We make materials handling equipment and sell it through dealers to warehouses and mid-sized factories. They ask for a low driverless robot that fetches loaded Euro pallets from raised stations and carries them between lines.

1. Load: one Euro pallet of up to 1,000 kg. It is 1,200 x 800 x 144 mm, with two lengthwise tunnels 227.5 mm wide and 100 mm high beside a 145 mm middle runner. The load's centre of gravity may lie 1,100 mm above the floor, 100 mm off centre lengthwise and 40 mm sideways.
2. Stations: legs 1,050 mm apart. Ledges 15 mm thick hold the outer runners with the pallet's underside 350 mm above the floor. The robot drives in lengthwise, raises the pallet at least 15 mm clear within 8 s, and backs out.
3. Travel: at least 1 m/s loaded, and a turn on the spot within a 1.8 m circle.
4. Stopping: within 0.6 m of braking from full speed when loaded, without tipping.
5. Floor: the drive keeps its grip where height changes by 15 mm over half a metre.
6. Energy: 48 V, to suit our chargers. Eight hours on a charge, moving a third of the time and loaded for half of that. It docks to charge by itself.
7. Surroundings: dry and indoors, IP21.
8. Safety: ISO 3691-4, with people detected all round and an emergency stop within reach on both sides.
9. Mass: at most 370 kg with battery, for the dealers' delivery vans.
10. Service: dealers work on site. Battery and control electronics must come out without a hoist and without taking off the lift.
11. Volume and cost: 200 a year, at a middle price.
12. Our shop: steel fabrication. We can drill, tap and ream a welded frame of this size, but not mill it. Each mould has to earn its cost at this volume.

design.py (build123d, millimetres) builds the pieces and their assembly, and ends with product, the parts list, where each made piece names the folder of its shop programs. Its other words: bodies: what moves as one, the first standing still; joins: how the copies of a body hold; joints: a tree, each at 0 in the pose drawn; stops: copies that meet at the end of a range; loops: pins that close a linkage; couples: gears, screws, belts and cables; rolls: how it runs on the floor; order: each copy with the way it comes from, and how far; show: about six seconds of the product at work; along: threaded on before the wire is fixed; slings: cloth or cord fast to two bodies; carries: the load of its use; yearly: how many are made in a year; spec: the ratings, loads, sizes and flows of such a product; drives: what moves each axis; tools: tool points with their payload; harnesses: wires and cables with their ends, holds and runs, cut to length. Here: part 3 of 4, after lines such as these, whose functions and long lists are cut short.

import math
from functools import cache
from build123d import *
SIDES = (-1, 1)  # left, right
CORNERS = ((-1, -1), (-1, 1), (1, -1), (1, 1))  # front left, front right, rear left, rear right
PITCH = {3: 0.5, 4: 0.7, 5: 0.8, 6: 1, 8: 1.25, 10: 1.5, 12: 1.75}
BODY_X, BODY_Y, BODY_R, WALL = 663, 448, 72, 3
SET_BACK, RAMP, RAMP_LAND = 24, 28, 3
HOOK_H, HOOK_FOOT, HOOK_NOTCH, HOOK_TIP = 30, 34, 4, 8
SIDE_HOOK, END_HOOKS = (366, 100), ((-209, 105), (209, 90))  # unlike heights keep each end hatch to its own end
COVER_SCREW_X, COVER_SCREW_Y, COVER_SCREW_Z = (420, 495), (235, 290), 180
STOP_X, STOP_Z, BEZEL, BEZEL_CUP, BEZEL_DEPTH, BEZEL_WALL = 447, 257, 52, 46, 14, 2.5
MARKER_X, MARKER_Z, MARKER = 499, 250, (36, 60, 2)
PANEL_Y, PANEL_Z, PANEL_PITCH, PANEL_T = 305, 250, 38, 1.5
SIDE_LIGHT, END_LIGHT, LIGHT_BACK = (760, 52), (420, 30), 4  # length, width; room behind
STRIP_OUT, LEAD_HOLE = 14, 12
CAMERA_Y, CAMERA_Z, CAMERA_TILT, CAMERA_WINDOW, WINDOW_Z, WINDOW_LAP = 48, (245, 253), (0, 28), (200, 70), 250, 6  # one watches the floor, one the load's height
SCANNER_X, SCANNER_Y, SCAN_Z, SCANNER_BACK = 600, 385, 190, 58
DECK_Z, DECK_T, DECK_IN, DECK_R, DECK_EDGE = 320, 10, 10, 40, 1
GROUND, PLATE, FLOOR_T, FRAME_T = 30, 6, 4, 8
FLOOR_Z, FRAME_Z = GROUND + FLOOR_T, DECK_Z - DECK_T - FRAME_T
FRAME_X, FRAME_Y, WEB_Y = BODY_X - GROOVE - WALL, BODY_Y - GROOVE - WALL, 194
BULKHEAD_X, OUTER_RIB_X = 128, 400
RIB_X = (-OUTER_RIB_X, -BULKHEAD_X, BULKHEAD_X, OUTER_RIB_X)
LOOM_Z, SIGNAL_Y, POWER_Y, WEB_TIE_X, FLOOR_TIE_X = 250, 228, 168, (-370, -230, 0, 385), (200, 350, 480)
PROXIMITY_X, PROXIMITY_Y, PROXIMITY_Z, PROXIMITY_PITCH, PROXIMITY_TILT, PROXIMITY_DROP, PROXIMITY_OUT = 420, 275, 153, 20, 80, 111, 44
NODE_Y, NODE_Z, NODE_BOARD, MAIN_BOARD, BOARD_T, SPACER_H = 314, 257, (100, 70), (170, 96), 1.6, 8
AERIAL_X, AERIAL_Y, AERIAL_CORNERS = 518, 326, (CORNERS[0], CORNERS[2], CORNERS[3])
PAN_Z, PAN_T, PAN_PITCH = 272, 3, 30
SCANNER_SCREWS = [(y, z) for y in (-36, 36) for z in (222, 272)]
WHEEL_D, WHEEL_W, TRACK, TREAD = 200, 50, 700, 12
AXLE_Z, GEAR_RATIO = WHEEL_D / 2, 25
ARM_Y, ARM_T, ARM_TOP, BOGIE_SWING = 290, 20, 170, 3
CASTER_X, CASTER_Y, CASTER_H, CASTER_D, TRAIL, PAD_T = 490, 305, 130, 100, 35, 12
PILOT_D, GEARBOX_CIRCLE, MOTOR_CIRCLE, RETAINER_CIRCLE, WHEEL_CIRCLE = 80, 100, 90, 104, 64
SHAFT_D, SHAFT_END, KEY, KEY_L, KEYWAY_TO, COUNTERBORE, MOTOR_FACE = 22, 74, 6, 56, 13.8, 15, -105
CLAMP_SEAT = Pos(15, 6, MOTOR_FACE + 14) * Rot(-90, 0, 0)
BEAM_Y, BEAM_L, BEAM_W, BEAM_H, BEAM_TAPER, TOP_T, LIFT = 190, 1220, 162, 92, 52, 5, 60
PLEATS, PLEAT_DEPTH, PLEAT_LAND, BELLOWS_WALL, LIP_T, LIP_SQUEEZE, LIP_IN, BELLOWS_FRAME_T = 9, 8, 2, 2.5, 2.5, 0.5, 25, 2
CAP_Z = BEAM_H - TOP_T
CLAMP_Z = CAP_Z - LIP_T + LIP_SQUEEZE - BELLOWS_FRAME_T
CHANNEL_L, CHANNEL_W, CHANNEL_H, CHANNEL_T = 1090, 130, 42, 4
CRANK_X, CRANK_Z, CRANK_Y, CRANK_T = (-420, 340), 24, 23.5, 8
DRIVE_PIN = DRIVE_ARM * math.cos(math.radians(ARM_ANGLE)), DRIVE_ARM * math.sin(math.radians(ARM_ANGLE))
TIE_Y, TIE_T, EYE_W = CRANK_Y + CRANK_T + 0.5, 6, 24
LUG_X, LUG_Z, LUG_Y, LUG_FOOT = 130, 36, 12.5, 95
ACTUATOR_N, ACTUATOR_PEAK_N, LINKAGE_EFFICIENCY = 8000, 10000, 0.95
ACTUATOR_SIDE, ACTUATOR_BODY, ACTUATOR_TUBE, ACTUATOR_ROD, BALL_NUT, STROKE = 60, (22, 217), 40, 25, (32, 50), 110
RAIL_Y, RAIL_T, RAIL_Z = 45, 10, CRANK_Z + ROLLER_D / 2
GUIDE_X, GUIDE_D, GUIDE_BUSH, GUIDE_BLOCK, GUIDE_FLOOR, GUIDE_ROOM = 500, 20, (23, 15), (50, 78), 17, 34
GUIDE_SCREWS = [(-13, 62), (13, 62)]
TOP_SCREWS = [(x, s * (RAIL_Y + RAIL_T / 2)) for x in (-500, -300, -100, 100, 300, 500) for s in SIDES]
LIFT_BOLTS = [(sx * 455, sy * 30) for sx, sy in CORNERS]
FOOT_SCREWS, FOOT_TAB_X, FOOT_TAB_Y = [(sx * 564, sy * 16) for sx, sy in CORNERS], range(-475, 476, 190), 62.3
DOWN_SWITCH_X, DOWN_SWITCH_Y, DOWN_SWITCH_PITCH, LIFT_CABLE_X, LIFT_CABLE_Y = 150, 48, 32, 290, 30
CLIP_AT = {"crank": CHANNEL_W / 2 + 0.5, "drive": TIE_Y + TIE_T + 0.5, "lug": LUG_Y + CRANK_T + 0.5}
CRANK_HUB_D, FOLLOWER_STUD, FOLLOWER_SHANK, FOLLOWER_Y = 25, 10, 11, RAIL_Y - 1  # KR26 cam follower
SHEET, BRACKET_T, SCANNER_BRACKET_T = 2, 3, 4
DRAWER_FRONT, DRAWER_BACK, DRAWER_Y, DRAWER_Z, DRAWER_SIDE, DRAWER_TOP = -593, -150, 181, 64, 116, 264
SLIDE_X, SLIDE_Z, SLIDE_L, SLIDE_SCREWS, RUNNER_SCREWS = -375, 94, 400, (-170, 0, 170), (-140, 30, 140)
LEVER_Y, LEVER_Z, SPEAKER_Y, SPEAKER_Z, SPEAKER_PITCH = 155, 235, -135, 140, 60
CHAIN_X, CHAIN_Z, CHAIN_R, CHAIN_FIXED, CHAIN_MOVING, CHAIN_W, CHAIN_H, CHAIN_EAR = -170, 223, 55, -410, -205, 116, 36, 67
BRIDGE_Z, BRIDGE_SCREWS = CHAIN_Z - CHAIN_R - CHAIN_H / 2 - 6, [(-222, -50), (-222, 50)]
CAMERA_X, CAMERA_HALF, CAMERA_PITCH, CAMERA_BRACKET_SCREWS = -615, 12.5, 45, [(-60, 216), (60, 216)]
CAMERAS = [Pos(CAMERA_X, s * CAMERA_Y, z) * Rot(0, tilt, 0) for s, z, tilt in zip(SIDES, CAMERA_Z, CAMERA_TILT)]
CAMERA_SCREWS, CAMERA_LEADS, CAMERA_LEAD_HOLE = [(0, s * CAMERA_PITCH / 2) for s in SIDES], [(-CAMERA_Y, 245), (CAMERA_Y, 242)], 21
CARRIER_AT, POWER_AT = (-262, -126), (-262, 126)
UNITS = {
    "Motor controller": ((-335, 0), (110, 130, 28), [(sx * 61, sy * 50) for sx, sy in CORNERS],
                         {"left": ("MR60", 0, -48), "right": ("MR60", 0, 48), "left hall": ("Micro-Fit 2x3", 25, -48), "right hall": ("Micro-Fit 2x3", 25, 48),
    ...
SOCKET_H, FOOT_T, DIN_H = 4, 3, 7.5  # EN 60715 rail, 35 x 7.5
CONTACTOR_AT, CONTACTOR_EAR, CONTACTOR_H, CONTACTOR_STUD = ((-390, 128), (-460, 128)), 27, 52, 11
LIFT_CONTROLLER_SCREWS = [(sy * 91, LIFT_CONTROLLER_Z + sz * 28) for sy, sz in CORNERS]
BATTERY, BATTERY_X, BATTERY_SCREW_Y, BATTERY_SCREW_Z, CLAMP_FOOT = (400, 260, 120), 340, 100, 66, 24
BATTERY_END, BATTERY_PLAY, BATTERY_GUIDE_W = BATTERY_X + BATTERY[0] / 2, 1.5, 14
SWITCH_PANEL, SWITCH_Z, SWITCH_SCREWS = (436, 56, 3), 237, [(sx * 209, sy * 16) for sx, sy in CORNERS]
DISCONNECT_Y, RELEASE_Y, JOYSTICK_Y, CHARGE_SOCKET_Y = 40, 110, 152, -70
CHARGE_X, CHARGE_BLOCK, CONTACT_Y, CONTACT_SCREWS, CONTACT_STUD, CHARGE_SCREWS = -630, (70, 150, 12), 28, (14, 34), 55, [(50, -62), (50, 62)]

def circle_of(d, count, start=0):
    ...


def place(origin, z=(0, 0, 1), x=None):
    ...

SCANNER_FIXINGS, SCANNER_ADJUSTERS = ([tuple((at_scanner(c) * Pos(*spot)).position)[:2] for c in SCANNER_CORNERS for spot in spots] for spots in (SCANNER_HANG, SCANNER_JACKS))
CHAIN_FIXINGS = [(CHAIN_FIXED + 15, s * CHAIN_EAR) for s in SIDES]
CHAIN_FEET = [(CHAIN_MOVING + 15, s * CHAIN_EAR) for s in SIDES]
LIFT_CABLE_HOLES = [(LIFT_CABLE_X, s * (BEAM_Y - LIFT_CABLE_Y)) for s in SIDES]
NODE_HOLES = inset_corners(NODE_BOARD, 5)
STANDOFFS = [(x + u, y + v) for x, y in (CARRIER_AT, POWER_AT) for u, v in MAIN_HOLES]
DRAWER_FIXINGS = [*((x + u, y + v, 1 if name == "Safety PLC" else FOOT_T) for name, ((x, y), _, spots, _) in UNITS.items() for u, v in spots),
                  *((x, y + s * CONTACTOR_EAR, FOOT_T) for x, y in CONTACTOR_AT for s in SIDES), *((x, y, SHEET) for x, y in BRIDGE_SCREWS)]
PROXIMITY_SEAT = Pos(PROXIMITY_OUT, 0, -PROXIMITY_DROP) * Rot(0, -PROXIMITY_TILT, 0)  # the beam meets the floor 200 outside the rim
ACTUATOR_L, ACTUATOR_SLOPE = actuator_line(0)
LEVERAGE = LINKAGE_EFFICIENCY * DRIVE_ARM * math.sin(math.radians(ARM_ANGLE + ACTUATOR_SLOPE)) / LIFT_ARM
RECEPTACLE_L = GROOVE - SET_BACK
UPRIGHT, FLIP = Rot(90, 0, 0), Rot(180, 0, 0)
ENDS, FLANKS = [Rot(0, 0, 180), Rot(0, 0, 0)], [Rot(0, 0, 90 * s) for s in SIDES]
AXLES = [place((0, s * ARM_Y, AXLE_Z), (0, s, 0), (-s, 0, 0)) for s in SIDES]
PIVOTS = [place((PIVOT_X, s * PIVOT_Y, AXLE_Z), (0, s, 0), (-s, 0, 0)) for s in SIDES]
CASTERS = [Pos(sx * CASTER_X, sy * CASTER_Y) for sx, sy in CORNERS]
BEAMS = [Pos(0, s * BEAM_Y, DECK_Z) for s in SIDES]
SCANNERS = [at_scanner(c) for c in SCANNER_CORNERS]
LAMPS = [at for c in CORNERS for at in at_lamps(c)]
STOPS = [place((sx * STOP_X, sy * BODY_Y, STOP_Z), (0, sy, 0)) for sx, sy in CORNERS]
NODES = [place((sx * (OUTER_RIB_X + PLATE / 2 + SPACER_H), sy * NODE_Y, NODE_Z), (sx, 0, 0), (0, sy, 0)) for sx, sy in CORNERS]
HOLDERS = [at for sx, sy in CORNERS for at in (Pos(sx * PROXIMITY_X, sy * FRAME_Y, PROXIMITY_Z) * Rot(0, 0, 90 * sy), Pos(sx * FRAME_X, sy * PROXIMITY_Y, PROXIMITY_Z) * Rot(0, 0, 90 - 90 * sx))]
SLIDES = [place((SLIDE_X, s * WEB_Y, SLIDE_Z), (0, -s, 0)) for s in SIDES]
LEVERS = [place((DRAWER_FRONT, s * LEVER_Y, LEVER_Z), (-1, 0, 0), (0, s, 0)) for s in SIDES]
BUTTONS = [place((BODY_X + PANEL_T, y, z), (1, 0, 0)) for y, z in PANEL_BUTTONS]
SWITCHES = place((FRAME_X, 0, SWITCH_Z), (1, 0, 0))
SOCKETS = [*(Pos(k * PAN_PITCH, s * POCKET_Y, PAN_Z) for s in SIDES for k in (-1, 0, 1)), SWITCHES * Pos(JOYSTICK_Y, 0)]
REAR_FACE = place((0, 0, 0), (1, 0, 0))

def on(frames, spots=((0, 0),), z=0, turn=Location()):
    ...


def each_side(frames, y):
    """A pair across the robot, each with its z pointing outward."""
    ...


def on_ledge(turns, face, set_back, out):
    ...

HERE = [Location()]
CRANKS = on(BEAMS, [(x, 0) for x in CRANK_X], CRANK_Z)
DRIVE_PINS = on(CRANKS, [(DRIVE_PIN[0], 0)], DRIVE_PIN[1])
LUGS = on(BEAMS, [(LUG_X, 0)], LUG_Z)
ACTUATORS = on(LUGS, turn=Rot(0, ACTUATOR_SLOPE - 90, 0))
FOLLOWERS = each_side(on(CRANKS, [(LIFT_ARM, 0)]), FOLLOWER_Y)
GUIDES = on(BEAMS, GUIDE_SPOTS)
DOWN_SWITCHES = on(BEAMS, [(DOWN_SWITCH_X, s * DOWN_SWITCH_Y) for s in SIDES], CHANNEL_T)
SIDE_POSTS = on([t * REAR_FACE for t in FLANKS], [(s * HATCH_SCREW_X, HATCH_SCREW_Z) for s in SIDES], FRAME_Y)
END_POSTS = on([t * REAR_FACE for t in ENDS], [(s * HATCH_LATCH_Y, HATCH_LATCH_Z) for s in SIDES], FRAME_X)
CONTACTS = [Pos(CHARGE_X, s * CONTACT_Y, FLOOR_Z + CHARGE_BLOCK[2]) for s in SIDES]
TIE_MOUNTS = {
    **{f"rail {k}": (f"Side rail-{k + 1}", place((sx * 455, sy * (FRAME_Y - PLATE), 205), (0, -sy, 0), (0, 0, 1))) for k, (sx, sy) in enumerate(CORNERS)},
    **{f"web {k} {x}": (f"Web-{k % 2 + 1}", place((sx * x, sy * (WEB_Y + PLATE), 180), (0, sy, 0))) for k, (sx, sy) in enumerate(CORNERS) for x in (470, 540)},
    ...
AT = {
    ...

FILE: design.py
    "Beam channel": BEAMS,
    "Actuator lug": [at * Pos(0, s * (LUG_Y + CRANK_T / 2)) * UPRIGHT for at in LUGS for s in SIDES],
    "Lift bolt": on(BEAMS, LIFT_BOLTS, CHANNEL_T),
    "Crank hub": on(CRANKS, turn=UPRIGHT),
    "Crank plate": [at * Pos(0, s * (CRANK_Y + CRANK_T / 2)) * UPRIGHT for at in CRANKS for s in SIDES],
    "Crank bush": each_side(CRANKS, 40),
    "Crank shaft": on(CRANKS, turn=UPRIGHT),
    "Crank shaft clip": each_side(CRANKS, CLIP_AT["crank"]),
    "Follower stud": FOLLOWERS,
    "Follower roller": FOLLOWERS,
    "Follower boss": FOLLOWERS,
    "Drive pin": on(DRIVE_PINS, turn=UPRIGHT),
    "Drive pin clip": each_side(DRIVE_PINS, CLIP_AT["drive"]),
    "Tie bar": on(BEAMS, [(DRIVE_PIN[0], s * (TIE_Y + TIE_T / 2)) for s in SIDES], CRANK_Z + DRIVE_PIN[1], UPRIGHT),
    "Tie bush": each_side(DRIVE_PINS, TIE_Y),
    "Actuator case": ACTUATORS,
    "Actuator rod": ACTUATORS,
    "Lug pin": on(LUGS, turn=UPRIGHT),
    "Lug pin clip": each_side(LUGS, CLIP_AT["lug"]),
    "Beam rail": on(BEAMS, [(0, s * (RAIL_Y + RAIL_T / 2)) for s in SIDES], turn=UPRIGHT),
    "Guide block": on(GUIDES, z=CHANNEL_T),
    "Guide bush": on(GUIDES, z=CHANNEL_T + 1),
    "Guide screw": each_side([at * Pos(x, 0, z) for at in GUIDES for x, z in GUIDE_SCREWS], RAIL_Y + RAIL_T),
    "Guide post": GUIDES,
    "Guide boss": GUIDES,
    "Down switch": DOWN_SWITCHES,
    "Down switch screw": on(DOWN_SWITCHES, [(s * DOWN_SWITCH_PITCH / 2, 0) for s in SIDES], 4.5),
    "Grommet": on(HERE, LIFT_CABLE_HOLES, DECK_Z),
    "Bellows": BEAMS,
    "Bellows foot": BEAMS,
    "Foot screw": on(BEAMS, FOOT_SCREWS, BELLOWS_FRAME_T),
    "Bellows clamp": on(BEAMS, z=CLAMP_Z),
    "Beam top": on(BEAMS, z=CAP_Z),
    "Beam top screw": on(BEAMS, TOP_SCREWS, BEAM_H),

    "Slide rail": SLIDES,
    "Slide runner": SLIDES,
    "Slide screw": on(SLIDES, [(x, 0) for x in SLIDE_SCREWS], 2),
    "Runner screw": on(SLIDES, [(x, 0) for x in RUNNER_SCREWS], WEB_Y - DRAWER_Y + SHEET),
    **dict.fromkeys(("Drawer", "Chain bridge", "Camera bracket"), HERE),
    "Clinch nut": [*(Pos(x, y, DRAWER_Z - SHEET) * FLIP for x, y, _ in DRAWER_FIXINGS), *on([REAR_FACE], CAMERA_BRACKET_SCREWS, DRAWER_FRONT + SHEET), *on(HERE, CHAIN_FEET, BRIDGE_Z - SHEET, FLIP)],
    "Unit screw": [Pos(x, y, DRAWER_Z + t) for x, y, t in DRAWER_FIXINGS],
    **{name: [Pos(*unit[0], DRAWER_Z)] for name, unit in UNITS.items()},
    "DIN rail": [Pos(*UNITS["Safety PLC"][0], DRAWER_Z)],
    "Contactor": on(HERE, CONTACTOR_AT, DRAWER_Z),
    "Carrier board": [Pos(*CARRIER_AT, DRAWER_Z + SPACER_H)],
    "Power board": [Pos(*POWER_AT, DRAWER_Z + SPACER_H)],
    "Corner board": NODES,
    "Standoff": on(HERE, STANDOFFS, DRAWER_Z - SHEET),
    "Board spacer": on(NODES, NODE_HOLES, -SPACER_H),
    "Board screw": [*on(HERE, STANDOFFS, DRAWER_Z + SPACER_H + BOARD_T), *on(NODES, NODE_HOLES, BOARD_T)],
    "Loudspeaker": on([REAR_FACE], [(SPEAKER_Y, SPEAKER_Z)], DRAWER_FRONT + SHEET),
    "Loudspeaker screw": on([REAR_FACE], [(SPEAKER_Y + s * SPEAKER_PITCH / 2, SPEAKER_Z) for s in SIDES], DRAWER_FRONT, FLIP),
    "Depth camera": CAMERAS,
    "Camera grommet": on([REAR_FACE], CAMERA_LEADS, DRAWER_FRONT),
    "Camera screw": on(CAMERAS, CAMERA_SCREWS, -CAMERA_HALF - SHEET, FLIP),
    "Camera bracket screw": on([REAR_FACE], CAMERA_BRACKET_SCREWS, DRAWER_FRONT - SHEET, FLIP),
    "Drawer lever": LEVERS,
    "Drawer cam": LEVERS,
    "Lever nut": on(LEVERS, z=-SHEET, turn=FLIP),
    "Cable chain": [Pos(CHAIN_X, 0, CHAIN_Z)],
    "Chain head screw": on(HERE, CHAIN_FIXINGS, FRAME_Z + FRAME_T),
    "Chain foot screw": on(HERE, CHAIN_FEET, BRIDGE_Z + 6),

    "Battery": [Pos(BATTERY_X, 0, FLOOR_Z)],
    "Battery clamp": [Pos(BATTERY_END, 0, FLOOR_Z)],
    "Battery screw": [*on([REAR_FACE], [(s * BATTERY_SCREW_Y, BATTERY_SCREW_Z) for s in SIDES], BATTERY_END + 3), *(Pos(BATTERY_END + CLAMP_FOOT, s * BATTERY_SCREW_Y, FLOOR_Z + 3) for s in SIDES)],
    "Switch panel": [SWITCHES],
    "Switch panel screw": on([SWITCHES], SWITCH_SCREWS, SWITCH_PANEL[2]),
    "Disconnect switch": on([SWITCHES], [(DISCONNECT_Y, 0)]),
    "Brake release switch": on([SWITCHES], [(RELEASE_Y, 0)], SWITCH_PANEL[2]),
    "Charging socket": on([SWITCHES], [(CHARGE_SOCKET_Y, 0)], SWITCH_PANEL[2]),
    "Switch nut": [*on([SWITCHES], [(DISCONNECT_Y, 0)], SWITCH_PANEL[2]), *on([SWITCHES], [(RELEASE_Y, 0), (CHARGE_SOCKET_Y, 0)], turn=FLIP)],
    "Panel socket": SOCKETS,
    "Socket nut": on(SOCKETS, z=PAN_T),
    "Lift controller": on([REAR_FACE], z=BULKHEAD_X + PLATE / 2),
    "Lift controller screw": on([REAR_FACE], LIFT_CONTROLLER_SCREWS, BULKHEAD_X + PLATE / 2 + FOOT_T),
    "Charge block": [Pos(CHARGE_X, 0, FLOOR_Z)],
    "Charge block screw": on([Pos(CHARGE_X, 0, FLOOR_Z)], CHARGE_SCREWS, CHARGE_BLOCK[2]),
    "Charge contact": CONTACTS,
    "Contact screw": on(CONTACTS, [(x, 0) for x in CONTACT_SCREWS], SHEET),
    "Contact stud": on(CONTACTS, [(CONTACT_STUD, 0)]),
    "Contact nut": on(CONTACTS, [(CONTACT_STUD, 0)], SHEET, Rot(0, 0, 30)),  # the ring terminal lies under it
    "Safety scanner": SCANNERS,
    "Scanner bracket": SCANNERS,
    "Scanner screw": on([at * REAR_FACE for at in SCANNERS], SCANNER_SCREWS, -SCANNER_BACK - 4, FLIP),
    "Scanner bracket screw": on(HERE, SCANNER_FIXINGS, FRAME_Z + FRAME_T),
    "Scanner jack screw": on(HERE, SCANNER_ADJUSTERS, FRAME_Z + FRAME_T),
    "Proximity holder": HOLDERS,
    "Holder screw": on([at * REAR_FACE for at in HOLDERS], [(s * PROXIMITY_PITCH / 2, 0) for s in SIDES], 3),
    "Proximity sensor": on(HOLDERS, turn=PROXIMITY_SEAT),
    "Proximity nut": on(on(HOLDERS, turn=PROXIMITY_SEAT), z=3),
    "Edge clip": [*(Pos(x, s * SIGNAL_Y, LOOM_Z) for s in SIDES for x in RIB_X), *(Pos(sx * BULKHEAD_X, sy * POWER_Y, LOOM_Z) for sx, sy in CORNERS)],
    "Tie mount": [at for _, at in TIE_MOUNTS.values()],
    "Aerial": [Pos(sx * AERIAL_X, sy * AERIAL_Y, FRAME_Z + FRAME_T) * Rot(0, 0, 90 * sy) for sx, sy in AERIAL_CORNERS],

    "Scanner cover": ENDS,
    "Corner cover": ENDS[:1],
    "Panel cover": HERE,
    "Cover screw": [at for sx, sy in CORNERS for at in (*(place((sx * x, sy * (FRAME_Y + WALL), COVER_SCREW_Z), (0, sy, 0)) for x in COVER_SCREW_X),
                                                        *(place((sx * (FRAME_X + WALL), sy * y, COVER_SCREW_Z), (sx, 0, 0)) for y in COVER_SCREW_Y))],
    "Front lens": LAMPS[:4],
    "Rear lens": LAMPS[4:],
    "Signal lamp": LAMPS,
    "Stop bezel": STOPS,
    "Emergency stop button": on(STOPS, z=BEZEL_WALL - BEZEL_DEPTH),
    "Stop button nut": on(STOPS, z=-BEZEL_DEPTH, turn=FLIP),
    "Side marker": [place((sx * MARKER_X, sy * BODY_Y, MARKER_Z), (0, sy, 0)) for sx, sy in CORNERS],
    "Control panel": [place((BODY_X, -PANEL_Y, PANEL_Z), (1, 0, 0))],
    **{name: [at] for name, at in zip(("Halt button", "Restart button", "Power button", "Key switch"), BUTTONS)},
    "Button nut": on(BUTTONS, z=-PANEL_T - WALL, turn=FLIP),
    "Side hatch": FLANKS,
    "End hatch": ENDS,
    "Side hook": [t * Pos(BODY_Y - WALL, s * SIDE_HOOK[0], SIDE_HOOK[1]) * Rot(90 - 90 * s, 0, 0) for t in FLANKS for s in SIDES],
    "End hook": [place((sx * (BODY_X - SET_BACK - WALL), y, z), (0, 0, sx * sy), (sx, 0, 0)) for sx in SIDES for sy, (y, z) in zip(SIDES, END_HOOKS)],
    "Camera window": on([ENDS[0] * REAR_FACE], [(0, WINDOW_Z)], BODY_X - SET_BACK - WALL, FLIP),
    "Rear blank": on([REAR_FACE], [(0, WINDOW_Z)], BODY_X - SET_BACK - WALL, FLIP),
    "Side diffuser": on_ledge(FLANKS, BODY_Y, 0, LIGHT_BACK),
    "End diffuser": on_ledge(ENDS, BODY_X, SET_BACK, LIGHT_BACK),
    "Side LED strip": on_ledge(FLANKS, BODY_Y, 0, STRIP_OUT),
    "End LED strip": on_ledge(ENDS, BODY_X, SET_BACK, STRIP_OUT),
    "Screw receptacle": SIDE_POSTS,
    "Latch receptacle": END_POSTS,
    "Quarter turn screw": on(SIDE_POSTS, z=RECEPTACLE_L + WALL),
    "Latch button": on(END_POSTS, z=RECEPTACLE_L + WALL),
}


def every(*pieces):
    return [f"{piece}-{k + 1}" for piece in pieces for k in range(len(AT[piece]))]


def share(k, of, *pieces):
    """The copies of these pieces that belong to the k-th of so many like units."""
    return [copy for piece in pieces for copy in every(piece)[k * len(AT[piece]) // of:(k + 1) * len(AT[piece]) // of]]


def tie_mounts(start):
    return [f"Tie mount-{k + 1}" for k, name in enumerate(TIE_MOUNTS) if name.startswith(start)]


def frame_of(copy):
    piece, _, number = copy.rpartition("-")
    return AT[piece][int(number) - 1]


def point(frame, *local):
    return [round(v, 3) for v in (frame * Pos(*local)).position]


def way(frame, *local):
    return [round(v, 5) for v in (frame * Pos(*local)).position - frame.position]


# ---------------------------------------------------------------- pieces
def made(folder, material, finish, **more):
    return {"folder": folder, "material": material, "finish": finish, **more}


def bought(name, finish, material, grams, *threads, **more):
    return {"bought": name, "finish": finish, "material": material, "grams": grams, **({"threads": list(threads)} if threads else {}), **more}


def male(d, z0, z1, pitch=None):
    return {"male": True, "d": d, "pitch": pitch or PITCH[d], "from": [0, 0, z0], "to": [0, 0, z1]}


def tapped(d, spots, z0, z1, pitch=None, frame=Location()):
    return [{"male": False, "d": d, "pitch": pitch or PITCH[d], "from": point(frame, x, y, z0), "to": point(frame, x, y, z1)} for x, y in spots]


S235, S355, GALVANISED, C45, ALLOY, ALUMINIUM = "mild steel S235", "structural steel S355", "galvanised steel DX51D", "steel C45", "alloy steel 42CrMo4", "aluminium 6061-T6"
BLACK, GREY, ZINC, COVER, LID_GREY, GREEN = "black paint", "dark grey paint", "zinc steel", "#1b1c1e plastic", "#63645f plastic", "#1fa56a plastic"
BEAM_GREY = "#50545c paint"
MOTOR = "brushless servo motor 48 V 750 W 2.4 N m 3000 rpm, 80 frame, with Hall sensors, 4 N m spring brake 24 V and encoder"
GEARBOX = "two-stage planetary gearbox 25:1, size 90, 110 N m, long shaft 22 with key 6 x 56"
HUB_BEARING = "double-row angular contact ball bearing 3207-2RS, 35 x 72 x 27"
CASTER = "twin-wheel swivel caster 100 mm, polyurethane, sealed ball bearings, 500 kg"
ACTUATOR = f"linear actuator 48 V {ACTUATOR_N} N, {STROKE} stroke between internal stops: 60 frame, 250 W brushless with Hall sensors and load-holding brake, 10:1, ball screw 16 x 5, end switches"
FOLLOWER = "cam follower KR26, needle bearing, M10 x 1, with hexagon socket"
SLIDE, CAM_LATCH = "telescopic ball slide 400 x 45", "half-turn cam latch M16"
QUARTER_TURN, PUSH_LATCH = "quarter-turn fastener with stand-off receptacle", "push-button latch with stand-off receptacle"
PANEL_THREAD = male(22, 0, -14, 1)
PANEL_NUT = "panel nut M22 x 1", "black plastic", "PA6", 2, *tapped(22, [(0, 0)], 0, 4, 1)

PIECES = {
    "Web": made("web", S355, BLACK),
    "Bulkhead": made("bulkhead", S355, BLACK),
    "End plate": made("end_plate", S355, BLACK),
    "Floor": made("floor", S355, BLACK),
    "Rib": made("rib", S355, BLACK),
    "Side rail": made("side_rail", S355, BLACK),
    "Hanger": made("hanger", S355, BLACK),
    "Stop bar": made("stop_bar", S355, BLACK),
    "Caster shelf": made("caster_shelf", S355, BLACK),
    "Top frame": made("top_frame", S355, BLACK),
    "Socket pan": made("socket_pan", S235, BLACK),
    "Battery guide": made("battery_guide", S355, BLACK),
    "Belly plate": made("belly_plate", S235, BLACK),
    "Belly screw": {"bought": "ISO7380 M4x6"},
    "Deck": made("deck", ALUMINIUM, "aluminium"),
    "Deck screw": {"bought": "ISO10642 M8x20"},
    "Corner lid": made("corner_lid", "ABS", LID_GREY),
    "Pocket lid": made("pocket_lid", "ABS", LID_GREY),
    "Lid screw": {"bought": "ISO10642 M4x8"},
    "Bogie arm": made("bogie_arm", S355, GREY),
    "Pivot boss": made("pivot_boss", S355, GREY),
    "Caster pad": made("caster_pad", S355, GREY),
    "Pivot bush": bought("flanged composite bush 30 x 34 x 26", "bronze", "phosphor bronze", 45),
    "Pivot pin": made("pivot_pin", ALLOY, "nickel"),
    "Keeper plate": made("keeper_plate", S235, ZINC),
    "Keeper screw": {"bought": "ISO4762 M6x12"},
    "Bogie buffer": bought("rubber buffer 20 x 20 with M6 stud", "black rubber", "rubber", 12, male(6, 0, -12)),
    "Gearbox case": bought(GEARBOX, "blackened steel", "steel", 2400, *tapped(8, circle_of(GEARBOX_CIRCLE, 4, 45), -ARM_T / 2, -ARM_T / 2 - 16), *tapped(6, circle_of(MOTOR_CIRCLE, 4, 45), MOTOR_FACE, MOTOR_FACE + 14)),
    "Gearbox output": bought(GEARBOX, "steel", "steel", 900),
    "Gearbox input": bought(GEARBOX, "steel", "steel", 300, *tapped(5, [(0, 0)], -6.75, -19, frame=CLAMP_SEAT)),
    "Motor stator": bought(MOTOR, "#26282b paint", "aluminium", 2000),
    "Motor rotor": bought(MOTOR, "steel", "steel", 900),
    "Motor brake": bought(MOTOR, "steel", "steel", 950),
    "Motor encoder": bought(MOTOR, "#9c1f1a plastic", "ABS", 150),
    "Clamp screw": {"bought": "ISO4762 M5x16"},
    "Motor screw": {"bought": "ISO4762 M6x20"},
    "Gearbox screw": {"bought": "ISO4762 M8x60"},
    "Bearing housing": made("bearing_housing", C45, "blackened steel"),
    "Bearing retainer": made("bearing_retainer", C45, "blackened steel"),
    "Retainer screw": {"bought": "ISO4762 M5x16"},
    "Hub bearing outer ring": bought(HUB_BEARING, "steel", "steel", 280),
    "Hub bearing inner ring": bought(HUB_BEARING, "steel", "steel", 160),
    "Hub seal": bought("radial shaft seal 45 x 62 x 7 NBR, DIN 3760", "black rubber", "rubber NBR", 20),
    "Hub circlip": bought("circlip DIN 471 35 x 1.5", "blackened steel", "spring steel", 4, flexible=True),
    "Wheel hub": made("wheel_hub", C45, "nickel"),
    "Wheel centre": made("wheel_centre", "ductile iron", GREY),
    "Tyre": made("tyre", "rubber PU", "#b5722a rubber"),  # polyurethane 92 Shore A
    "Wheel ring": made("wheel_ring", S235, ZINC),
    "Wheel screw": {"bought": "ISO7380 M8x25"},
    "Caster plate": bought(CASTER, ZINC, "steel", 1150),
    "Caster fork": bought(CASTER, ZINC, "steel", 1100),
    "Caster wheels": bought(CASTER, "#b5722a rubber", "polyurethane on steel", 2200),
    "Caster screw": {"bought": "ISO4762 M10x35"},
    "Caster nut": {"bought": "ISO7040 M10"},
    "Beam channel": made("beam_channel", S235, BLACK),
    "Actuator lug": made("actuator_lug", S355, BLACK),
    "Guide boss": made("guide_boss", S355, BLACK),
    "Lift bolt": {"bought": "ISO4762 M8x25"},
    "Crank hub": made("crank_hub", S355, ZINC),
    "Crank plate": made("crank_plate", S355, ZINC),
    "Crank bush": bought("composite bush 16 x 18 x 20", "bronze", "phosphor bronze", 8),
    "Crank shaft": made("crank_shaft", ALLOY, "nickel"),
    "Crank shaft clip": {"bought": "DIN6799 12"},
    "Follower stud": bought(FOLLOWER, "steel", "steel", 27, male(FOLLOWER_STUD, -FOLLOWER_SHANK, -23, 1)),
    "Follower roller": bought(FOLLOWER, "steel", "steel", 32),
    "Follower boss": made("follower_boss", S355, ZINC),
    "Drive pin": made("drive_pin", ALLOY, "nickel"),
    "Drive pin clip": {"bought": "DIN6799 12"},
    "Tie bar": made("tie_bar", S355, ZINC),
    "Tie bush": bought("polymer plain bush 16 x 18 x 5.5", "grey plastic", "PA6-GF30", 1),
    "Actuator case": bought(ACTUATOR, "#34373b paint", "aluminium", 3600),
    "Actuator rod": bought(ACTUATOR, "stainless steel", "steel", 850),
    "Lug pin": made("lug_pin", ALLOY, "nickel"),
    "Lug pin clip": {"bought": "DIN6799 12"},
    "Beam rail": made("beam_rail", C45, ZINC),
    "Guide block": made("guide_block", ALUMINIUM, "aluminium"),
    "Guide bush": bought("composite bush 20 x 23 x 15", "bronze", "phosphor bronze", 11),
    "Guide screw": {"bought": "ISO7380 M8x25"},
    "Guide post": made("guide_post", ALLOY, "nickel", threads=[male(12, 0.5, -15)]),
    "Down switch": bought("inductive limit switch 24 V PNP, 4 mm range", "#e0b020 plastic", "PBT-GF30", 25),
    "Down switch screw": {"bought": "ISO4762 M3x8"},
    "Grommet": bought("rubber grommet 30 x 36 x 4", "black rubber", "rubber", 5),
    "Bellows": made("bellows", "rubber CR", "#15161a rubber"),
    "Bellows foot": made("bellows_foot", S235, BLACK),
    "Foot screw": {"bought": "ISO7380 M5x10"},
    "Bellows clamp": made("bellows_clamp", S235, BLACK),
    "Beam top": made("beam_top", S235, BEAM_GREY),
    "Beam top screw": {"bought": "ISO10642 M5x12", "finish": BEAM_GREY},
    "Slide rail": bought(SLIDE, ZINC, "steel", 320),
    "Slide runner": bought(SLIDE, ZINC, "steel", 230, *tapped(4, [(x, 0) for x in RUNNER_SCREWS], WEB_Y - DRAWER_Y, 6)),
    "Slide screw": {"bought": "ISO7380 M4x8"},
    "Runner screw": {"bought": "ISO7380 M4x8"},
    "Drawer": made("drawer", GALVANISED, ZINC),
    "Chain bridge": made("chain_bridge", GALVANISED, ZINC),
    "Camera bracket": made("camera_bracket", GALVANISED, ZINC),
    "Clinch nut": {"bought": "CLINCH M4"},
    "Unit screw": {"bought": "ISO7380 M4x8"},
    "Motor controller": bought("dual brushless motor controller 48 V, 2 x 60 A peak, CAN, with 24 V logic supply, safe torque off, encoder inputs and 57 V brake chopper", "aluminium", "aluminium", 450),
    "Braking resistor": bought("aluminium-clad braking resistor 1.2 ohm, 2 kJ a stop, with leads", "aluminium", "aluminium", 120),
    "Router": bought("wireless router 24 V 6 W, five ports", "white plastic", "ABS", 200),
    "Computer": bought("fanless industrial computer 24 V 35 W", "#34373b paint", "aluminium", 1300),
    "Safety PLC": bought("safety PLC 24 V 5 W with speed monitor, encoder outputs and Ethernet, for DIN rail", "#e8c400 plastic", "PC", 450),
    "DIN rail": bought("DIN rail 35 x 7.5, 132 long", ZINC, "steel", 45),
    "Contactor": bought("DC contactor 48 V 100 A, coil 24 V 2 W with suppressor, mirror contact", "black plastic", "PBT-GF30", 190),
    "Carrier board": made("carrier_board", "FR4", "green"),
    "Power board": made("power_board", "FR4", "green"),
    "Corner board": made("corner_board", "FR4", "green"),
    "Standoff": {"bought": "STANDOFF M3x10"},
    "Board spacer": bought("hexagon spacer M3 x 8, male and female", "brass", "brass", 2, male(3, 0, -5), *tapped(3, [(0, 0)], SPACER_H, 2)),
    "Board screw": {"bought": "ISO4762 M3x5"},
    "Loudspeaker": bought("loudspeaker 50 mm 8 ohm 3 W", "black plastic", "ABS", 60, *tapped(4, [(s * SPEAKER_PITCH / 2, 0) for s in SIDES], 0, 6)),
    "Loudspeaker screw": {"bought": "ISO7380 M4x8"},
    "Depth camera": bought("stereo depth camera, USB 5 V 2 W", "aluminium", "aluminium", 72, *tapped(3, CAMERA_SCREWS, -CAMERA_HALF, 6 - CAMERA_HALF)),
    "Camera grommet": bought("rubber grommet 18 x 21 x 2", "black rubber", "rubber", 2),
    "Camera screw": {"bought": "ISO4762 M3x5"},
    "Camera bracket screw": {"bought": "ISO7380 M4x8"},
    "Drawer lever": bought(CAM_LATCH, "black paint", "zinc", 35, male(16, 0, -12, 1)),
    "Drawer cam": bought(CAM_LATCH, ZINC, "steel", 25),
    "Lever nut": bought("panel nut M16 x 1", "nickel", "brass", 4, *tapped(16, [(0, 0)], 0, 4, 1)),
    "Cable chain": bought("energy chain 104 x 29 inside, R55, with end brackets", "black plastic", "PA6-GF30", 650, *tapped(5, [(x - CHAIN_X, y) for x, y in CHAIN_FIXINGS], FRAME_Z - CHAIN_Z, FRAME_Z - CHAIN_Z - 6)),
    "Chain head screw": {"bought": "ISO10642 M5x16"},
    "Chain foot screw": {"bought": "ISO7380 M4x12"},
    "Battery": bought("lithium-ion battery 48 V 40 Ah with BMS protection, thermistor, CAN, slow 60 A fuse and two separately switched and fused charging ports", "#2b2d30 plastic", "aluminium", 15000, *tapped(4, [(s * BATTERY_SCREW_Y, BATTERY_SCREW_Z - FLOOR_Z) for s in SIDES], BATTERY[0] / 2, BATTERY[0] / 2 - 12, frame=REAR_FACE)),
    "Battery clamp": made("battery_clamp", GALVANISED, ZINC),
    "Battery screw": {"bought": "ISO7380 M4x8"},
    "Switch panel": made("switch_panel", GALVANISED, ZINC),
    "Switch panel screw": {"bought": "ISO7380 M5x10"},
    "Disconnect switch": bought("battery disconnect switch 48 V 100 A", "#c0281e plastic", "PA6-GF30", 160, male(22, 0, 12, 1)),
    "Brake release switch": bought("rotary switch 22 mm, two positions, one NO and one NC contact, 24 V 2 A", "black plastic", "PA6", 30, PANEL_THREAD),
    "Charging socket": bought("charging socket 22 mm, two poles and pilot, 48 V 20 A", "black plastic", "PA6", 35, PANEL_THREAD),
    "Switch nut": bought(*PANEL_NUT),
    "Panel socket": bought("panel socket M12, angled, with leads", "nickel", "brass", 30, male(16, 0, 12, 1.5)),
    "Socket nut": bought("panel nut M16 x 1.5", "nickel", "brass", 4, *tapped(16, [(0, 0)], 0, 4, 1.5)),
    "Lift controller": bought("synchronising controller for two actuators, 48 V, 2 x 8 A, CAN, with 24 V logic supply", "grey plastic", "ABS", 450),
    "Lift controller screw": {"bought": "ISO7380 M5x10"},
    "Charge block": made("charge_block", "acetal (POM)", "black plastic"),
    "Charge block screw": {"bought": "ISO7380 M4x16"},
    "Charge contact": made("charge_contact", "copper", "nickel"),
    "Contact screw": {"bought": "ISO7380 M4x12"},
    "Contact stud": {"bought": "STUD M5x12"},
    "Contact nut": {"bought": "ISO7040 M5"},
    "Safety scanner": bought("safety laser scanner 275 degrees, 24 V 7 W", "#17181a plastic", "aluminium", 1150, *tapped(5, SCANNER_SCREWS, -SCANNER_BACK, 10 - SCANNER_BACK, frame=REAR_FACE)),
    "Scanner bracket": made("scanner_bracket", S355, BLACK),
    "Scanner screw": {"bought": "ISO7380 M5x10"},

    "Scanner bracket screw": {"bought": "ISO7380 M5x16"},
    "Scanner jack screw": {"bought": "ISO4026 M5x12"},
    "Proximity holder": made("proximity_holder", GALVANISED, ZINC),
    "Holder screw": {"bought": "ISO7380 M4x8"},
    "Proximity sensor": bought("infrared proximity sensor M8, 300 range, 5 V 10 mA, analogue", "black plastic", "PBT-GF30", 8, male(8, 0, 18, 1)),
    "Proximity nut": {"bought": "ISO4035 M8x1"},
    "Edge clip": bought("edge clip for cable ties, 6 mm plate", "black plastic", "PA6", 1),
    "Tie mount": bought("self-adhesive cable tie mount 19 x 19", "black plastic", "PA6", 1),
    "Aerial": bought("self-adhesive patch antenna 2.4 and 5 GHz with SMA socket", "black plastic", "ABS", 20),
    "Scanner cover": made("scanner_cover", "PC-ABS", COVER),
    "Corner cover": made("corner_cover", "PC-ABS", COVER),
    "Panel cover": made("panel_cover", "PC-ABS", COVER),
    "Cover screw": {"bought": "ISO7380 M5x10", "finish": "blackened steel"},
    "Front lens": made("lens", "PC", "#26282c plastic"),
    "Rear lens": made("lens", "PC", "#b3202e plastic"),
    "Signal lamp": bought("LED signal lamp module 24 V 2 W, self-adhesive", "white plastic", "PC", 5),
    "Stop bezel": made("stop_bezel", "ABS", "#d9782a plastic"),
    "Emergency stop button": bought("emergency stop button 22 mm, two NC contacts, 24 V 2 A", "#cf3a22 plastic", "PA6", 35, PANEL_THREAD),
    "Stop button nut": bought(*PANEL_NUT),
    "Side marker": made("side_marker", "acrylic", "#d8d8d2 plastic"),
    "Control panel": made("control_panel", S235, BLACK),
    "Halt button": bought("red lit push button 22 mm, NC, 24 V 2 A", "#d0303c plastic", "PA6", 25, PANEL_THREAD),
    "Restart button": bought("blue lit push button 22 mm, NO, 24 V 2 A", "#22344f plastic", "PA6", 25, PANEL_THREAD),
    "Power button": bought("push button 22 mm, NO, 24 V 2 A", "#3a3c40 plastic", "PA6", 25, PANEL_THREAD),
    "Key switch": bought("key switch 22 mm, three positions, 24 V 2 A", "#3a3c40 plastic", "zinc", 45, PANEL_THREAD),
    "Button nut": bought(*PANEL_NUT),
    "Side hatch": made("side_hatch", "PC-ABS", COVER),
    "End hatch": made("end_hatch", "PC-ABS", COVER),
    "Side hook": made("side_hook", GALVANISED, ZINC),
    "End hook": made("end_hook", GALVANISED, ZINC),
    "Camera window": made("camera_window", "acrylic", "clear"),
    "Rear blank": made("camera_window", "acrylic", COVER),
    "Side diffuser": made("side_diffuser", "PC", GREEN),  # opal, and green only while lit
    "End diffuser": made("end_diffuser", "PC", GREEN),  # opal, and green only while lit
    "Side LED strip": bought("RGB LED strip 24 V 7 W, 750 long, self-adhesive", "white plastic", "PC", 25),
    "End LED strip": bought("RGB LED strip 24 V 4 W, 410 long, self-adhesive", "white plastic", "PC", 14),
    "Screw receptacle": bought(QUARTER_TURN, ZINC, "steel", 45, male(6, 0, -PLATE)),
    "Quarter turn screw": bought(QUARTER_TURN, ZINC, "steel", 10),
    "Latch receptacle": bought(PUSH_LATCH, ZINC, "steel", 45, male(6, 0, -PLATE)),
    "Latch button": bought(PUSH_LATCH, "black paint", "steel", 14),
}

# ---------------------------------------------------------------- what moves, and how
HANDS = ("left", "right")
CASTER_NAMES = ("front left", "front right", "rear left", "rear right")
X, Y, Z = [1, 0, 0], [0, 1, 0], [0, 0, 1]
BODIES, JOINTS, LOOPS, COUPLES, END_STOPS, DRIVES = {"chassis": ["Top frame-1"]}, [], [], [], [], []


def joint(name, kind, parent, members, frame, axis, **more):
    BODIES[name] = members
    JOINTS.append({"name": name, "type": kind, "on": parent, "moves": name, "at": point(frame, 0, 0, 0), "axis": axis, **more})


for k, hand in enumerate(HANDS):
    bogie, wheel, rotor, lift, n = f"{hand} bogie", f"{hand} drive wheel", f"{hand} motor", f"{hand} lift", k + 1
    joint(bogie, "hinge", "chassis", share(k, 2, "Bogie arm", "Pivot boss", "Caster pad", "Pivot bush", "Bogie buffer", "Gearbox case", "Motor stator", "Motor brake", "Motor encoder", "Motor screw",
                                           "Gearbox screw", "Bearing housing", "Bearing retainer", "Retainer screw", "Hub bearing outer ring", "Hub seal")
          + share(k, 4, "Caster plate", "Caster screw", "Caster nut"), PIVOTS[k], Y, range=[-BOGIE_SWING, BOGIE_SWING])
    joint(wheel, "hinge", bogie, share(k, 2, "Wheel hub", "Gearbox output", "Hub bearing inner ring", "Hub circlip", "Wheel centre", "Tyre", "Wheel ring", "Wheel screw"), AXLES[k] * Pos(0, 0, TRACK / 2 - ARM_Y), Y)
    joint(rotor, "hinge", bogie, share(k, 2, "Motor rotor", "Gearbox input", "Clamp screw"), AXLES[k] * Pos(0, 0, MOTOR_FACE - 50), Y)
    COUPLES.append({"follows": rotor, "drive": wheel, "ratio": GEAR_RATIO, "between": share(k, 2, "Gearbox input", "Gearbox output"), "unit": True})
    DRIVES.append({"joint": wheel, "by": share(k, 2, "Motor stator", "Motor rotor"), "rated": 56, "peak": 120, "speed": 688, "brake": True})
    END_STOPS += [{"joint": bogie, "at": at, "between": [buffer, f"Stop bar-{n}"]} for at, buffer in zip((BOGIE_SWING, -BOGIE_SWING), share(k, 2, "Bogie buffer"))]

    joint(lift, "slide", "chassis", share(k, 2, "Beam top", "Beam rail", "Guide block", "Guide bush", "Guide screw", "Bellows clamp", "Beam top screw"), GUIDES[2 * k] * Pos(0, 0, GUIDE_FLOOR), Z, range=[0, LIFT])
    # The actuator drives its rod, between end switches just inside its own stops; it is listed on the beam with its least force and mean speed
    DRIVES.append({"joint": lift, "by": share(k, 2, "Actuator case", "Actuator rod"), "rated": int(ACTUATOR_N * LEVERAGE), "peak": int(ACTUATOR_PEAK_N * LEVERAGE), "speed": 12, "brake": True})
    END_STOPS += [{"joint": lift, "at": 0, "between": [f"Guide block-{2 * n}", f"Beam channel-{n}"]}, {"joint": lift, "at": LIFT, "between": share(k, 2, "Actuator rod", "Actuator case")}]
    for c, end in ((2 * k, "front"), (2 * k + 1, "rear")):
        crank = f"{hand} {end} crank"
        joint(crank, "hinge", "chassis", share(c, 4, "Crank hub", "Crank plate", "Crank bush", "Follower stud", "Follower boss", "Drive pin", "Drive pin clip"), CRANKS[c], [0, -1, 0])
        for r in (0, 1):
            joint(f"{hand} {end} roller {r + 1}", "hinge", crank, share(2 * c + r, 8, "Follower roller"), FOLLOWERS[2 * c + r] * Pos(0, 0, 7), Y)
    joint(f"{hand} actuator", "hinge", "chassis", share(k, 2, "Actuator case"), LUGS[k], Y)
    joint(f"{hand} actuator rod", "slide", f"{hand} actuator", share(k, 2, "Actuator rod"), ACTUATORS[k] * Pos(0, 0, ACTUATOR_L - 60), way(ACTUATORS[k], *Z), range=[0, STROKE])
    for r in (0, 1):
        tie = f"{hand} tie bar {r + 1}"
        joint(tie, "hinge", f"{hand} front crank", [f"Tie bar-{2 * k + r + 1}", *share(k, 2, "Tie bush")[r::2]], AT["Tie bush"][4 * k + r] * Pos(0, 0, TIE_T / 2), Y)
        LOOPS.append({"between": [tie, f"{hand} rear crank"], "at": point(AT["Tie bush"][4 * k + 2 + r], 0, 0, TIE_T / 2), "axis": Y})
    LOOPS += [{"between": [f"{hand} actuator rod", f"{hand} front crank"], "at": point(DRIVE_PINS[2 * k], 0, 0, 0), "axis": Y},
              {"between": [lift, f"{hand} front roller 1"], "type": "slot", "along": X, "at": point(FOLLOWERS[4 * k], 0, 0, 6), "axis": Y}]  # all four rollers carry the beam
for k, name in enumerate(CASTER_NAMES):
    joint(f"{name} swivel", "hinge", f"{HANDS[k]} bogie" if k < 2 else "chassis", share(k, 4, "Caster fork"), CASTERS[k] * Pos(0, 0, CASTER_H - 19), Z)
    joint(f"{name} caster", "hinge", f"{name} swivel", share(k, 4, "Caster wheels"), AT["Caster wheels"][k], Y)


# ---------------------------------------------------------------- joins
def join(kind, pieces, holders):
    """Each holder takes an equal share of the pieces."""
    return [[copy, holders[k * len(holders) // len(pieces)], kind] for k, copy in enumerate(pieces)]


COVERS = ["Scanner cover-1", "Corner cover-1", "Panel cover-1", "Scanner cover-2"]
RIBS, RAILS, HANGERS = every("Rib"), every("Side rail"), every("Hanger")
JOINS = [
    # MAG fillet welds; the battery guides are stitch welded along their outer edges
    *(j for web in every("Web") for j in join("weld", every("Floor", "Bulkhead", "End plate", "Top frame"), [web])),
    *join("weld", RIBS, every("Web")), *join("weld", every("Bulkhead"), every("Floor")),
    *join("weld", every("Rib", "Bulkhead", "End plate", "Hanger", "Socket pan"), ["Top frame-1"]),
    *(j for first in (0, 1) for piece in ("Hanger", "Stop bar") for j in join("weld", every(piece), RIBS[first::4])),
    *([rib, RAILS[2 * (RIB_X[k % 4] > 0) + k // 4], "weld"] for k, rib in enumerate(RIBS)),
    *(j for holders in (every("Web"), RIBS[3::4], ["End plate-2"]) for j in join("weld", every("Caster shelf"), holders)),
    *join("weld", every("Battery guide"), ["Floor-2"]), *join("weld", every("Follower boss"), every("Crank plate")), *join("weld", every("Bellows foot"), every("Beam channel")),
    *(j for piece, holder in (("Pivot boss", "Bogie arm"), ("Caster pad", "Bogie arm"), ("Crank plate", "Crank hub"), ("Actuator lug", "Beam channel"), ("Guide boss", "Beam channel")) for j in join("weld", every(piece), every(holder))),
    # Bushes, seals and clinch parts come oversize for their holes, and are drawn as pressed in
    *(j for piece, holder in (("Pivot bush", "Pivot boss"), ("Hub bearing inner ring", "Wheel hub"), ("Hub seal", "Bearing retainer"),
                              ("Crank bush", "Crank hub"), ("Guide bush", "Guide block")) for j in join("press", every(piece), every(holder))),
    *([bush, f"Tie bar-{k // 4 * 2 + k % 2 + 1}", "press"] for k, bush in enumerate(every("Tie bush"))),
    *join("press", every("Standoff", "Clinch nut")[:-2], ["Drawer-1"]), *join("press", every("Clinch nut")[-2:], ["Chain bridge-1"]), *join("press", every("Contact stud"), every("Charge contact")),
    *join("clamp", every("Edge clip")[:len(RIBS)], RIBS), *join("clamp", every("Edge clip")[len(RIBS):], every("Bulkhead")),
    *join("glue", every("Tie mount"), [host for host, _ in TIE_MOUNTS.values()]),
    *join("overmould", every("Tyre"), every("Wheel centre")),
    *join("clamp", every("Gearbox input"), every("Motor rotor")),
    *join("glue", every("Side hook", "End hook"), every("Side hatch", "End hatch")),  # structural adhesive, in a jig
    # Elastic adhesive, or the part's own adhesive tape
    *(j for piece, holder in (("Bellows", "Bellows foot"), ("Side diffuser", "Side hatch"), ("Side LED strip", "Side hatch"), ("End diffuser", "End hatch"), ("End LED strip", "End hatch"),
                              ("Aerial", "Top frame")) for j in join("glue", every(piece), every(holder))),
    *(j for pieces in (every("Front lens", "Rear lens"), every("Stop bezel"), every("Side marker")) for j in join("glue", pieces, COVERS)),
    *join("glue", every("Signal lamp"), every("Front lens", "Rear lens")), *join("glue", every("Camera window", "Rear blank"), every("End hatch")),
]


# ---------------------------------------------------------------- order of assembly
# Screws, guide posts and follower studs have a dry locking patch: liquid thread lock would crack the PC-ABS covers.
UP, DOWN, FRONT, REAR = Z, [0, 0, -1], [-1, 0, 0], X


def put(names, side=None, travel=0):
    return [{"put": names, **({"from": side, "travel": travel} if side else {})}]


def lead(names, *path):
    return [{"put": names, "path": list(path)}]


def fit(names, travel, axis=Z):
    """Each copy comes in from the side its own axis points to; from the opposite side, if the travel is negative."""
    sides = {}
    for copy in names:
        sides.setdefault(tuple(way(frame_of(copy), *(v * math.copysign(1, travel) for v in axis))), []).append(copy)
    return [step for side, some in sides.items() for step in put(some, list(side), abs(travel))]


def group(name, steps, side, travel):
    return [{"group": name, "steps": steps}, *put([f"@{name}"], side, travel)]


def chassis_steps():
    return [*put(["Web-1"]), *put(every("Bulkhead"), Y, 20), *put(["Web-2"], Y, 20), *put(every("Floor"), DOWN, 20), *put(every("Battery guide"), UP, 280),
            *fit(RIBS, 30, X), *put(every("Stop bar"), DOWN, 90), *put(HANGERS, DOWN, 180), *put(["End plate-1"], FRONT, 30), *put(["End plate-2"], REAR, 30), *put(every("Caster shelf"), DOWN, 120),
            *put(["Top frame-1"], UP, 30), *put(every("Socket pan"), DOWN, 60), *put(RAILS[::2], [0, -1, 0], 20), *put(RAILS[1::2], Y, 20)]


def caster_steps(k):
    nuts = share(k, 4, "Caster nut")
    return [*put(share(k, 4, "Caster plate", "Caster fork", "Caster wheels"), DOWN, 60), *lead(nuts[:2], [-60, 0, 0], [0, 0, -130]), *lead(nuts[2:], [60, 0, 0], [0, 0, -130]),
            *lead(share(k, 4, "Caster screw"), [0, 0, 130], [0, CORNERS[k][1] * 160, 0])]


def node_steps(k):
    first = len(STANDOFFS) + 4 * k
    sx, sy = CORNERS[k]
    layers = share(k, 4, "Board spacer"), share(k, 4, "Corner board"), every("Board screw")[first:first + 4]
    return [*lead(tie_mounts(f"rail {k}"), [sx * 20, sy * -40, 0], [0, 0, 130]), *lead(tie_mounts(f"web {k}"), [0, sy * 20, 0], [0, 0, 80], [0, sy * 200, 0]),
            *(step for names in layers for step in lead(names, [sx * 45, 0, 0], [0, 0, 110]))]


def bogie_steps(k):
    mine, out, inward, hand = lambda *pieces: share(k, 2, *pieces), [0, SIDES[k], 0], [0, -SIDES[k], 0], HANDS[k]
    hub = [*put(mine("Bearing housing")), *put(mine("Hub bearing outer ring", "Hub bearing inner ring"), out, 40), *fit(mine("Bearing retainer"), 20), *fit(mine("Retainer screw"), 25),
           *fit(mine("Hub seal"), 20), *fit(mine("Wheel hub"), 60), *fit(mine("Hub circlip"), -25)]
    wheel = [*put(mine("Wheel centre")), *fit(mine("Tyre"), 60)]  # the tyre is cast on in its mould
    steps = [*put(mine("Bogie arm")), *fit(mine("Pivot boss"), 50), *put(mine("Caster pad"), DOWN, 30), *fit(mine("Pivot bush", "Bogie buffer"), 35),
             *put(mine("Gearbox case", "Gearbox output", "Gearbox input"), inward, 100), *group(f"{hand} hub", hub, out, 90), *fit(mine("Gearbox screw"), 90),
             *put(mine("Motor stator", "Motor rotor", "Motor brake", "Motor encoder"), inward, 50), *fit(mine("Motor screw"), 30), *fit(mine("Clamp screw"), 60),
             *group(f"{hand} wheel", wheel, out, 60), *fit(mine("Wheel ring"), 20), *fit(mine("Wheel screw"), 35), *caster_steps(k)]
    return [*group(f"{hand} bogie", steps, DOWN, 220), *fit(mine("Pivot pin"), 130), *put(mine("Keeper plate"), UP, 6), *fit(mine("Keeper screw"), 25)]


def drawer_steps():
    nuts, boards = every("Clinch nut"), len(STANDOFFS)
    bridge = [*put(["Chain bridge-1"]), *fit(nuts[-2:], 10)]
    cameras = [*put(["Camera bracket-1"]), *fit(every("Depth camera"), 20), *fit(every("Camera screw"), 30)]
    steps = [*put(["Drawer-1"]), *fit(nuts[:-2], 10), *fit(every("Standoff"), -15), *fit(every("Slide runner"), -20), *fit([*every("Runner screw"), *tie_mounts("drawer")], 15), *fit(every("Loudspeaker", "Camera grommet"), 30), *fit(every("Loudspeaker screw", "Drawer lever"), 25),
             *fit(every("Lever nut"), 25), *group("bridge", bridge, UP, 80), *fit(every("Motor controller", "Router", "Computer", "Contactor"), 220), *fit(every("Braking resistor"), 100),
             *group("PLC", [*put(["DIN rail-1"]), *put(["Safety PLC-1"], REAR, 130)], UP, 80), *fit(every("Unit screw"), 100), *fit(every("Carrier board", "Power board"), 80), *fit(every("Board screw")[:boards], 15),
             *group("cameras", cameras, FRONT, 40), *fit(every("Camera bracket screw"), 15)]
    return [*fit(every("Slide rail"), 30), *fit(every("Slide screw"), 20), *lead(["Cable chain-1"], [-60, 0, 0], [0, 0, -50], [-500, 0, 0]), *fit(every("Chain head screw"), 25),
            *group("drawer", steps, FRONT, 470), *(step for s, cam in zip(SIDES, every("Drawer cam")) for step in lead([cam], [70, 0, 0], [0, -70 * s, 0], [0, 0, 100])), *fit(every("Chain foot screw"), 20)]


def battery_steps():
    panel = [*put(["Switch panel-1"]), *fit(["Disconnect switch-1", "Panel socket-7"], -45), *fit(every("Brake release switch", "Charging socket"), 40), *fit([*every("Switch nut"), "Socket nut-7"], 40)]
    return [*fit(["Lift controller-1"], 500), *fit(every("Lift controller screw"), 20), *put(["Battery-1"], REAR, 480), *put(["Battery clamp-1"], REAR, 70), *fit(every("Battery screw"), 15),
            *group("switch panel", panel, REAR, 70), *fit(every("Switch panel screw"), 20)]


def charger_steps():
    contacts = [step for k in range(2) for step in group(f"contact {k + 1}", [*put(share(k, 2, "Charge contact")), *fit(share(k, 2, "Contact stud"), -20)], UP, 25)]
    return [*put(["Charge block-1"], FRONT, 60), *fit(every("Charge block screw"), 25), *contacts, *fit(every("Contact screw"), 20), *fit(every("Contact nut"), 20)]


def sensor_steps():
    steps = []
    for k, at in enumerate(SCANNERS):
        scanner = [*put(share(k, 2, "Safety scanner")), *fit(share(k, 2, "Scanner bracket"), -30, X), *fit(share(k, 2, "Scanner screw"), 20)]
        steps += [*group(f"scanner {k + 1}", scanner, way(at, *X), 130), *fit(share(k, 2, "Scanner bracket screw", "Scanner jack screw"), 25)]
    for k, at in enumerate(HOLDERS):
        holder = [*put(share(k, 8, "Proximity holder")), *fit(share(k, 8, "Proximity sensor"), -25), *fit([*share(k, 8, "Proximity nut"), *tie_mounts(f"holder {k}")], 60)]
        steps += group(f"proximity sensor {k + 1}", holder, way(at, *X), 30)
    return [*steps, *fit(every("Holder screw"), 15)]


def crank_steps(c):
    mine = lambda *pieces: share(c, 4, *pieces)
    steps = [*put(mine("Crank hub")), *fit(mine("Crank plate")[:1], 45), *fit(mine("Crank plate")[1:], -45), *fit(mine("Follower boss", "Crank bush"), 45), *fit(mine("Follower stud", "Follower roller"), 45)]
    return [*group(f"crank {c + 1}", steps, UP, 60), *fit(mine("Crank shaft"), 160), *put(mine("Crank shaft clip"), UP, 80)]


def beam_steps(k):
    """Each link is pinned in the channel before the next comes. The guide screws are tightened last, with both blocks on their posts."""
    mine, hand = lambda *pieces: share(k, 2, *pieces), HANDS[k]
    ties = [step for r, bar in enumerate(mine("Tie bar")) for step in group(f"{hand} tie {r + 1}", [*put([bar]), *fit(mine("Tie bush")[r::2], 15)], [0, SIDES[r], 0], 55)]
    blocks = [step for c in (2 * k, 2 * k + 1) for step in group(f"guide {c + 1}", [*put(share(c, 4, "Guide block")), *put(share(c, 4, "Guide bush"), DOWN, 30)], UP, 90)]
    steps = [*put(mine("Bellows foot")), *put(mine("Beam channel"), UP, 20), *put(mine("Actuator lug", "Guide boss"), UP, 70), *fit([*mine("Grommet", "Down switch"), *tie_mounts(f"beam {k}")], 60),
             *fit(mine("Down switch screw"), 60), *crank_steps(2 * k), *crank_steps(2 * k + 1), *put(mine("Actuator case", "Actuator rod"), UP, 90), *fit(mine("Lug pin"), 110),
             *put(mine("Lug pin clip"), UP, 70), *fit(mine("Drive pin"), 130), *ties, *put(mine("Drive pin clip"), UP, 30), *lead(mine("Beam rail"), [62, 0, 0], [0, 0, 90]),
             *blocks, *fit(mine("Guide post"), 110), *fit(mine("Guide screw"), 55)]
    return [*group(f"{hand} beam", steps, UP, 40), *fit(mine("Lift bolt"), 120), *fit(mine("Foot screw", "Bellows clamp"), 110), *fit(mine("Bellows"), 100),
            *fit(mine("Beam top"), 20), *fit(mine("Beam top screw"), 20)]


def corner_steps(k):
    mine, (sx, sy) = lambda *pieces: share(k, 4, *pieces), CORNERS[k]
    steps = [*put([COVERS[k]]), *fit(every("Front lens", "Rear lens")[2 * k:2 * k + 2], -40, X), *fit(mine("Signal lamp"), -40, X), *fit(mine("Stop bezel", "Side marker"), 25),
             *fit(mine("Emergency stop button"), 60), *fit(mine("Stop button nut"), 45)]
    if COVERS[k] == "Panel cover-1":
        steps += [*fit(["Control panel-1"], 20), *fit(every("Halt button", "Restart button", "Power button", "Key switch"), 40), *fit(every("Button nut"), 30)]
    return [*group(f"corner {k + 1}", steps, [sx, sy, 0], 200), *fit(mine("Cover screw"), 85)]


def hatch_steps(k):
    mine = lambda *pieces: share(k, 2, *pieces)
    lights = lambda kind: [{"put": [copy], "path": [way(frame_of(copy), 0, 0, 8), way(frame_of(copy), 80, 0, 0)]} for copy in mine(f"{kind} LED strip", f"{kind} diffuser")]
    side = [*put(mine("Side hatch")), *lights("Side"), *fit(mine("Side hook"), -80, X)]
    end = [*put(mine("End hatch")), *lights("End"), *fit(mine("End hook"), -60, X), *fit([every("Camera window", "Rear blank")[k]], 60)]
    hang = lambda name, steps, out: [{"group": name, "steps": steps}, *lead([f"@{name}"], [0, 0, HOOK_NOTCH + 0.5], out)]
    return [*hang(f"side hatch {k + 1}", side, [0, SIDES[k] * 100, 0]), *hang(f"end hatch {k + 1}", end, [SIDES[k] * 100, 0, 0]), *fit(mine("Quarter turn screw", "Latch button"), 30)]


def clip_steps():
    return [step for clip in every("Edge clip") for x, y, _ in [frame_of(clip).position] for step in lead([clip], [0, 0, 15], [-40 if x > 0 else 40, 0, 0], [0, 0, -260])]


ORDER = [*chassis_steps(), *clip_steps(), *lead(tie_mounts("panel"), [0, 0, -20], [0, -150, 0]), *fit(tie_mounts("strip"), 20), *lead(tie_mounts("down plug"), [0, 0, -80], [420, 0, 0]),
         *fit(every("Panel socket")[:6], -30), *fit(every("Socket nut")[:6], 50), *caster_steps(2), *caster_steps(3), *bogie_steps(0), *bogie_steps(1),
         *(step for k in range(4) for step in node_steps(k)),
         *charger_steps(), *drawer_steps(), *sensor_steps(), *fit(every("Aerial"), 25), *battery_steps(), *fit(every("Screw receptacle", "Latch receptacle"), 25), *put(["Belly plate-1"], DOWN, 20), *fit(every("Belly screw"), 15),
         *fit(["Deck-1"], 30), *fit(every("Deck screw", "Corner lid", "Pocket lid"), 30), *fit(every("Lid screw"), 15), *beam_steps(0), *beam_steps(1),
         *(step for k in range(4) for step in corner_steps(k)), *hatch_steps(0), *hatch_steps(1)]
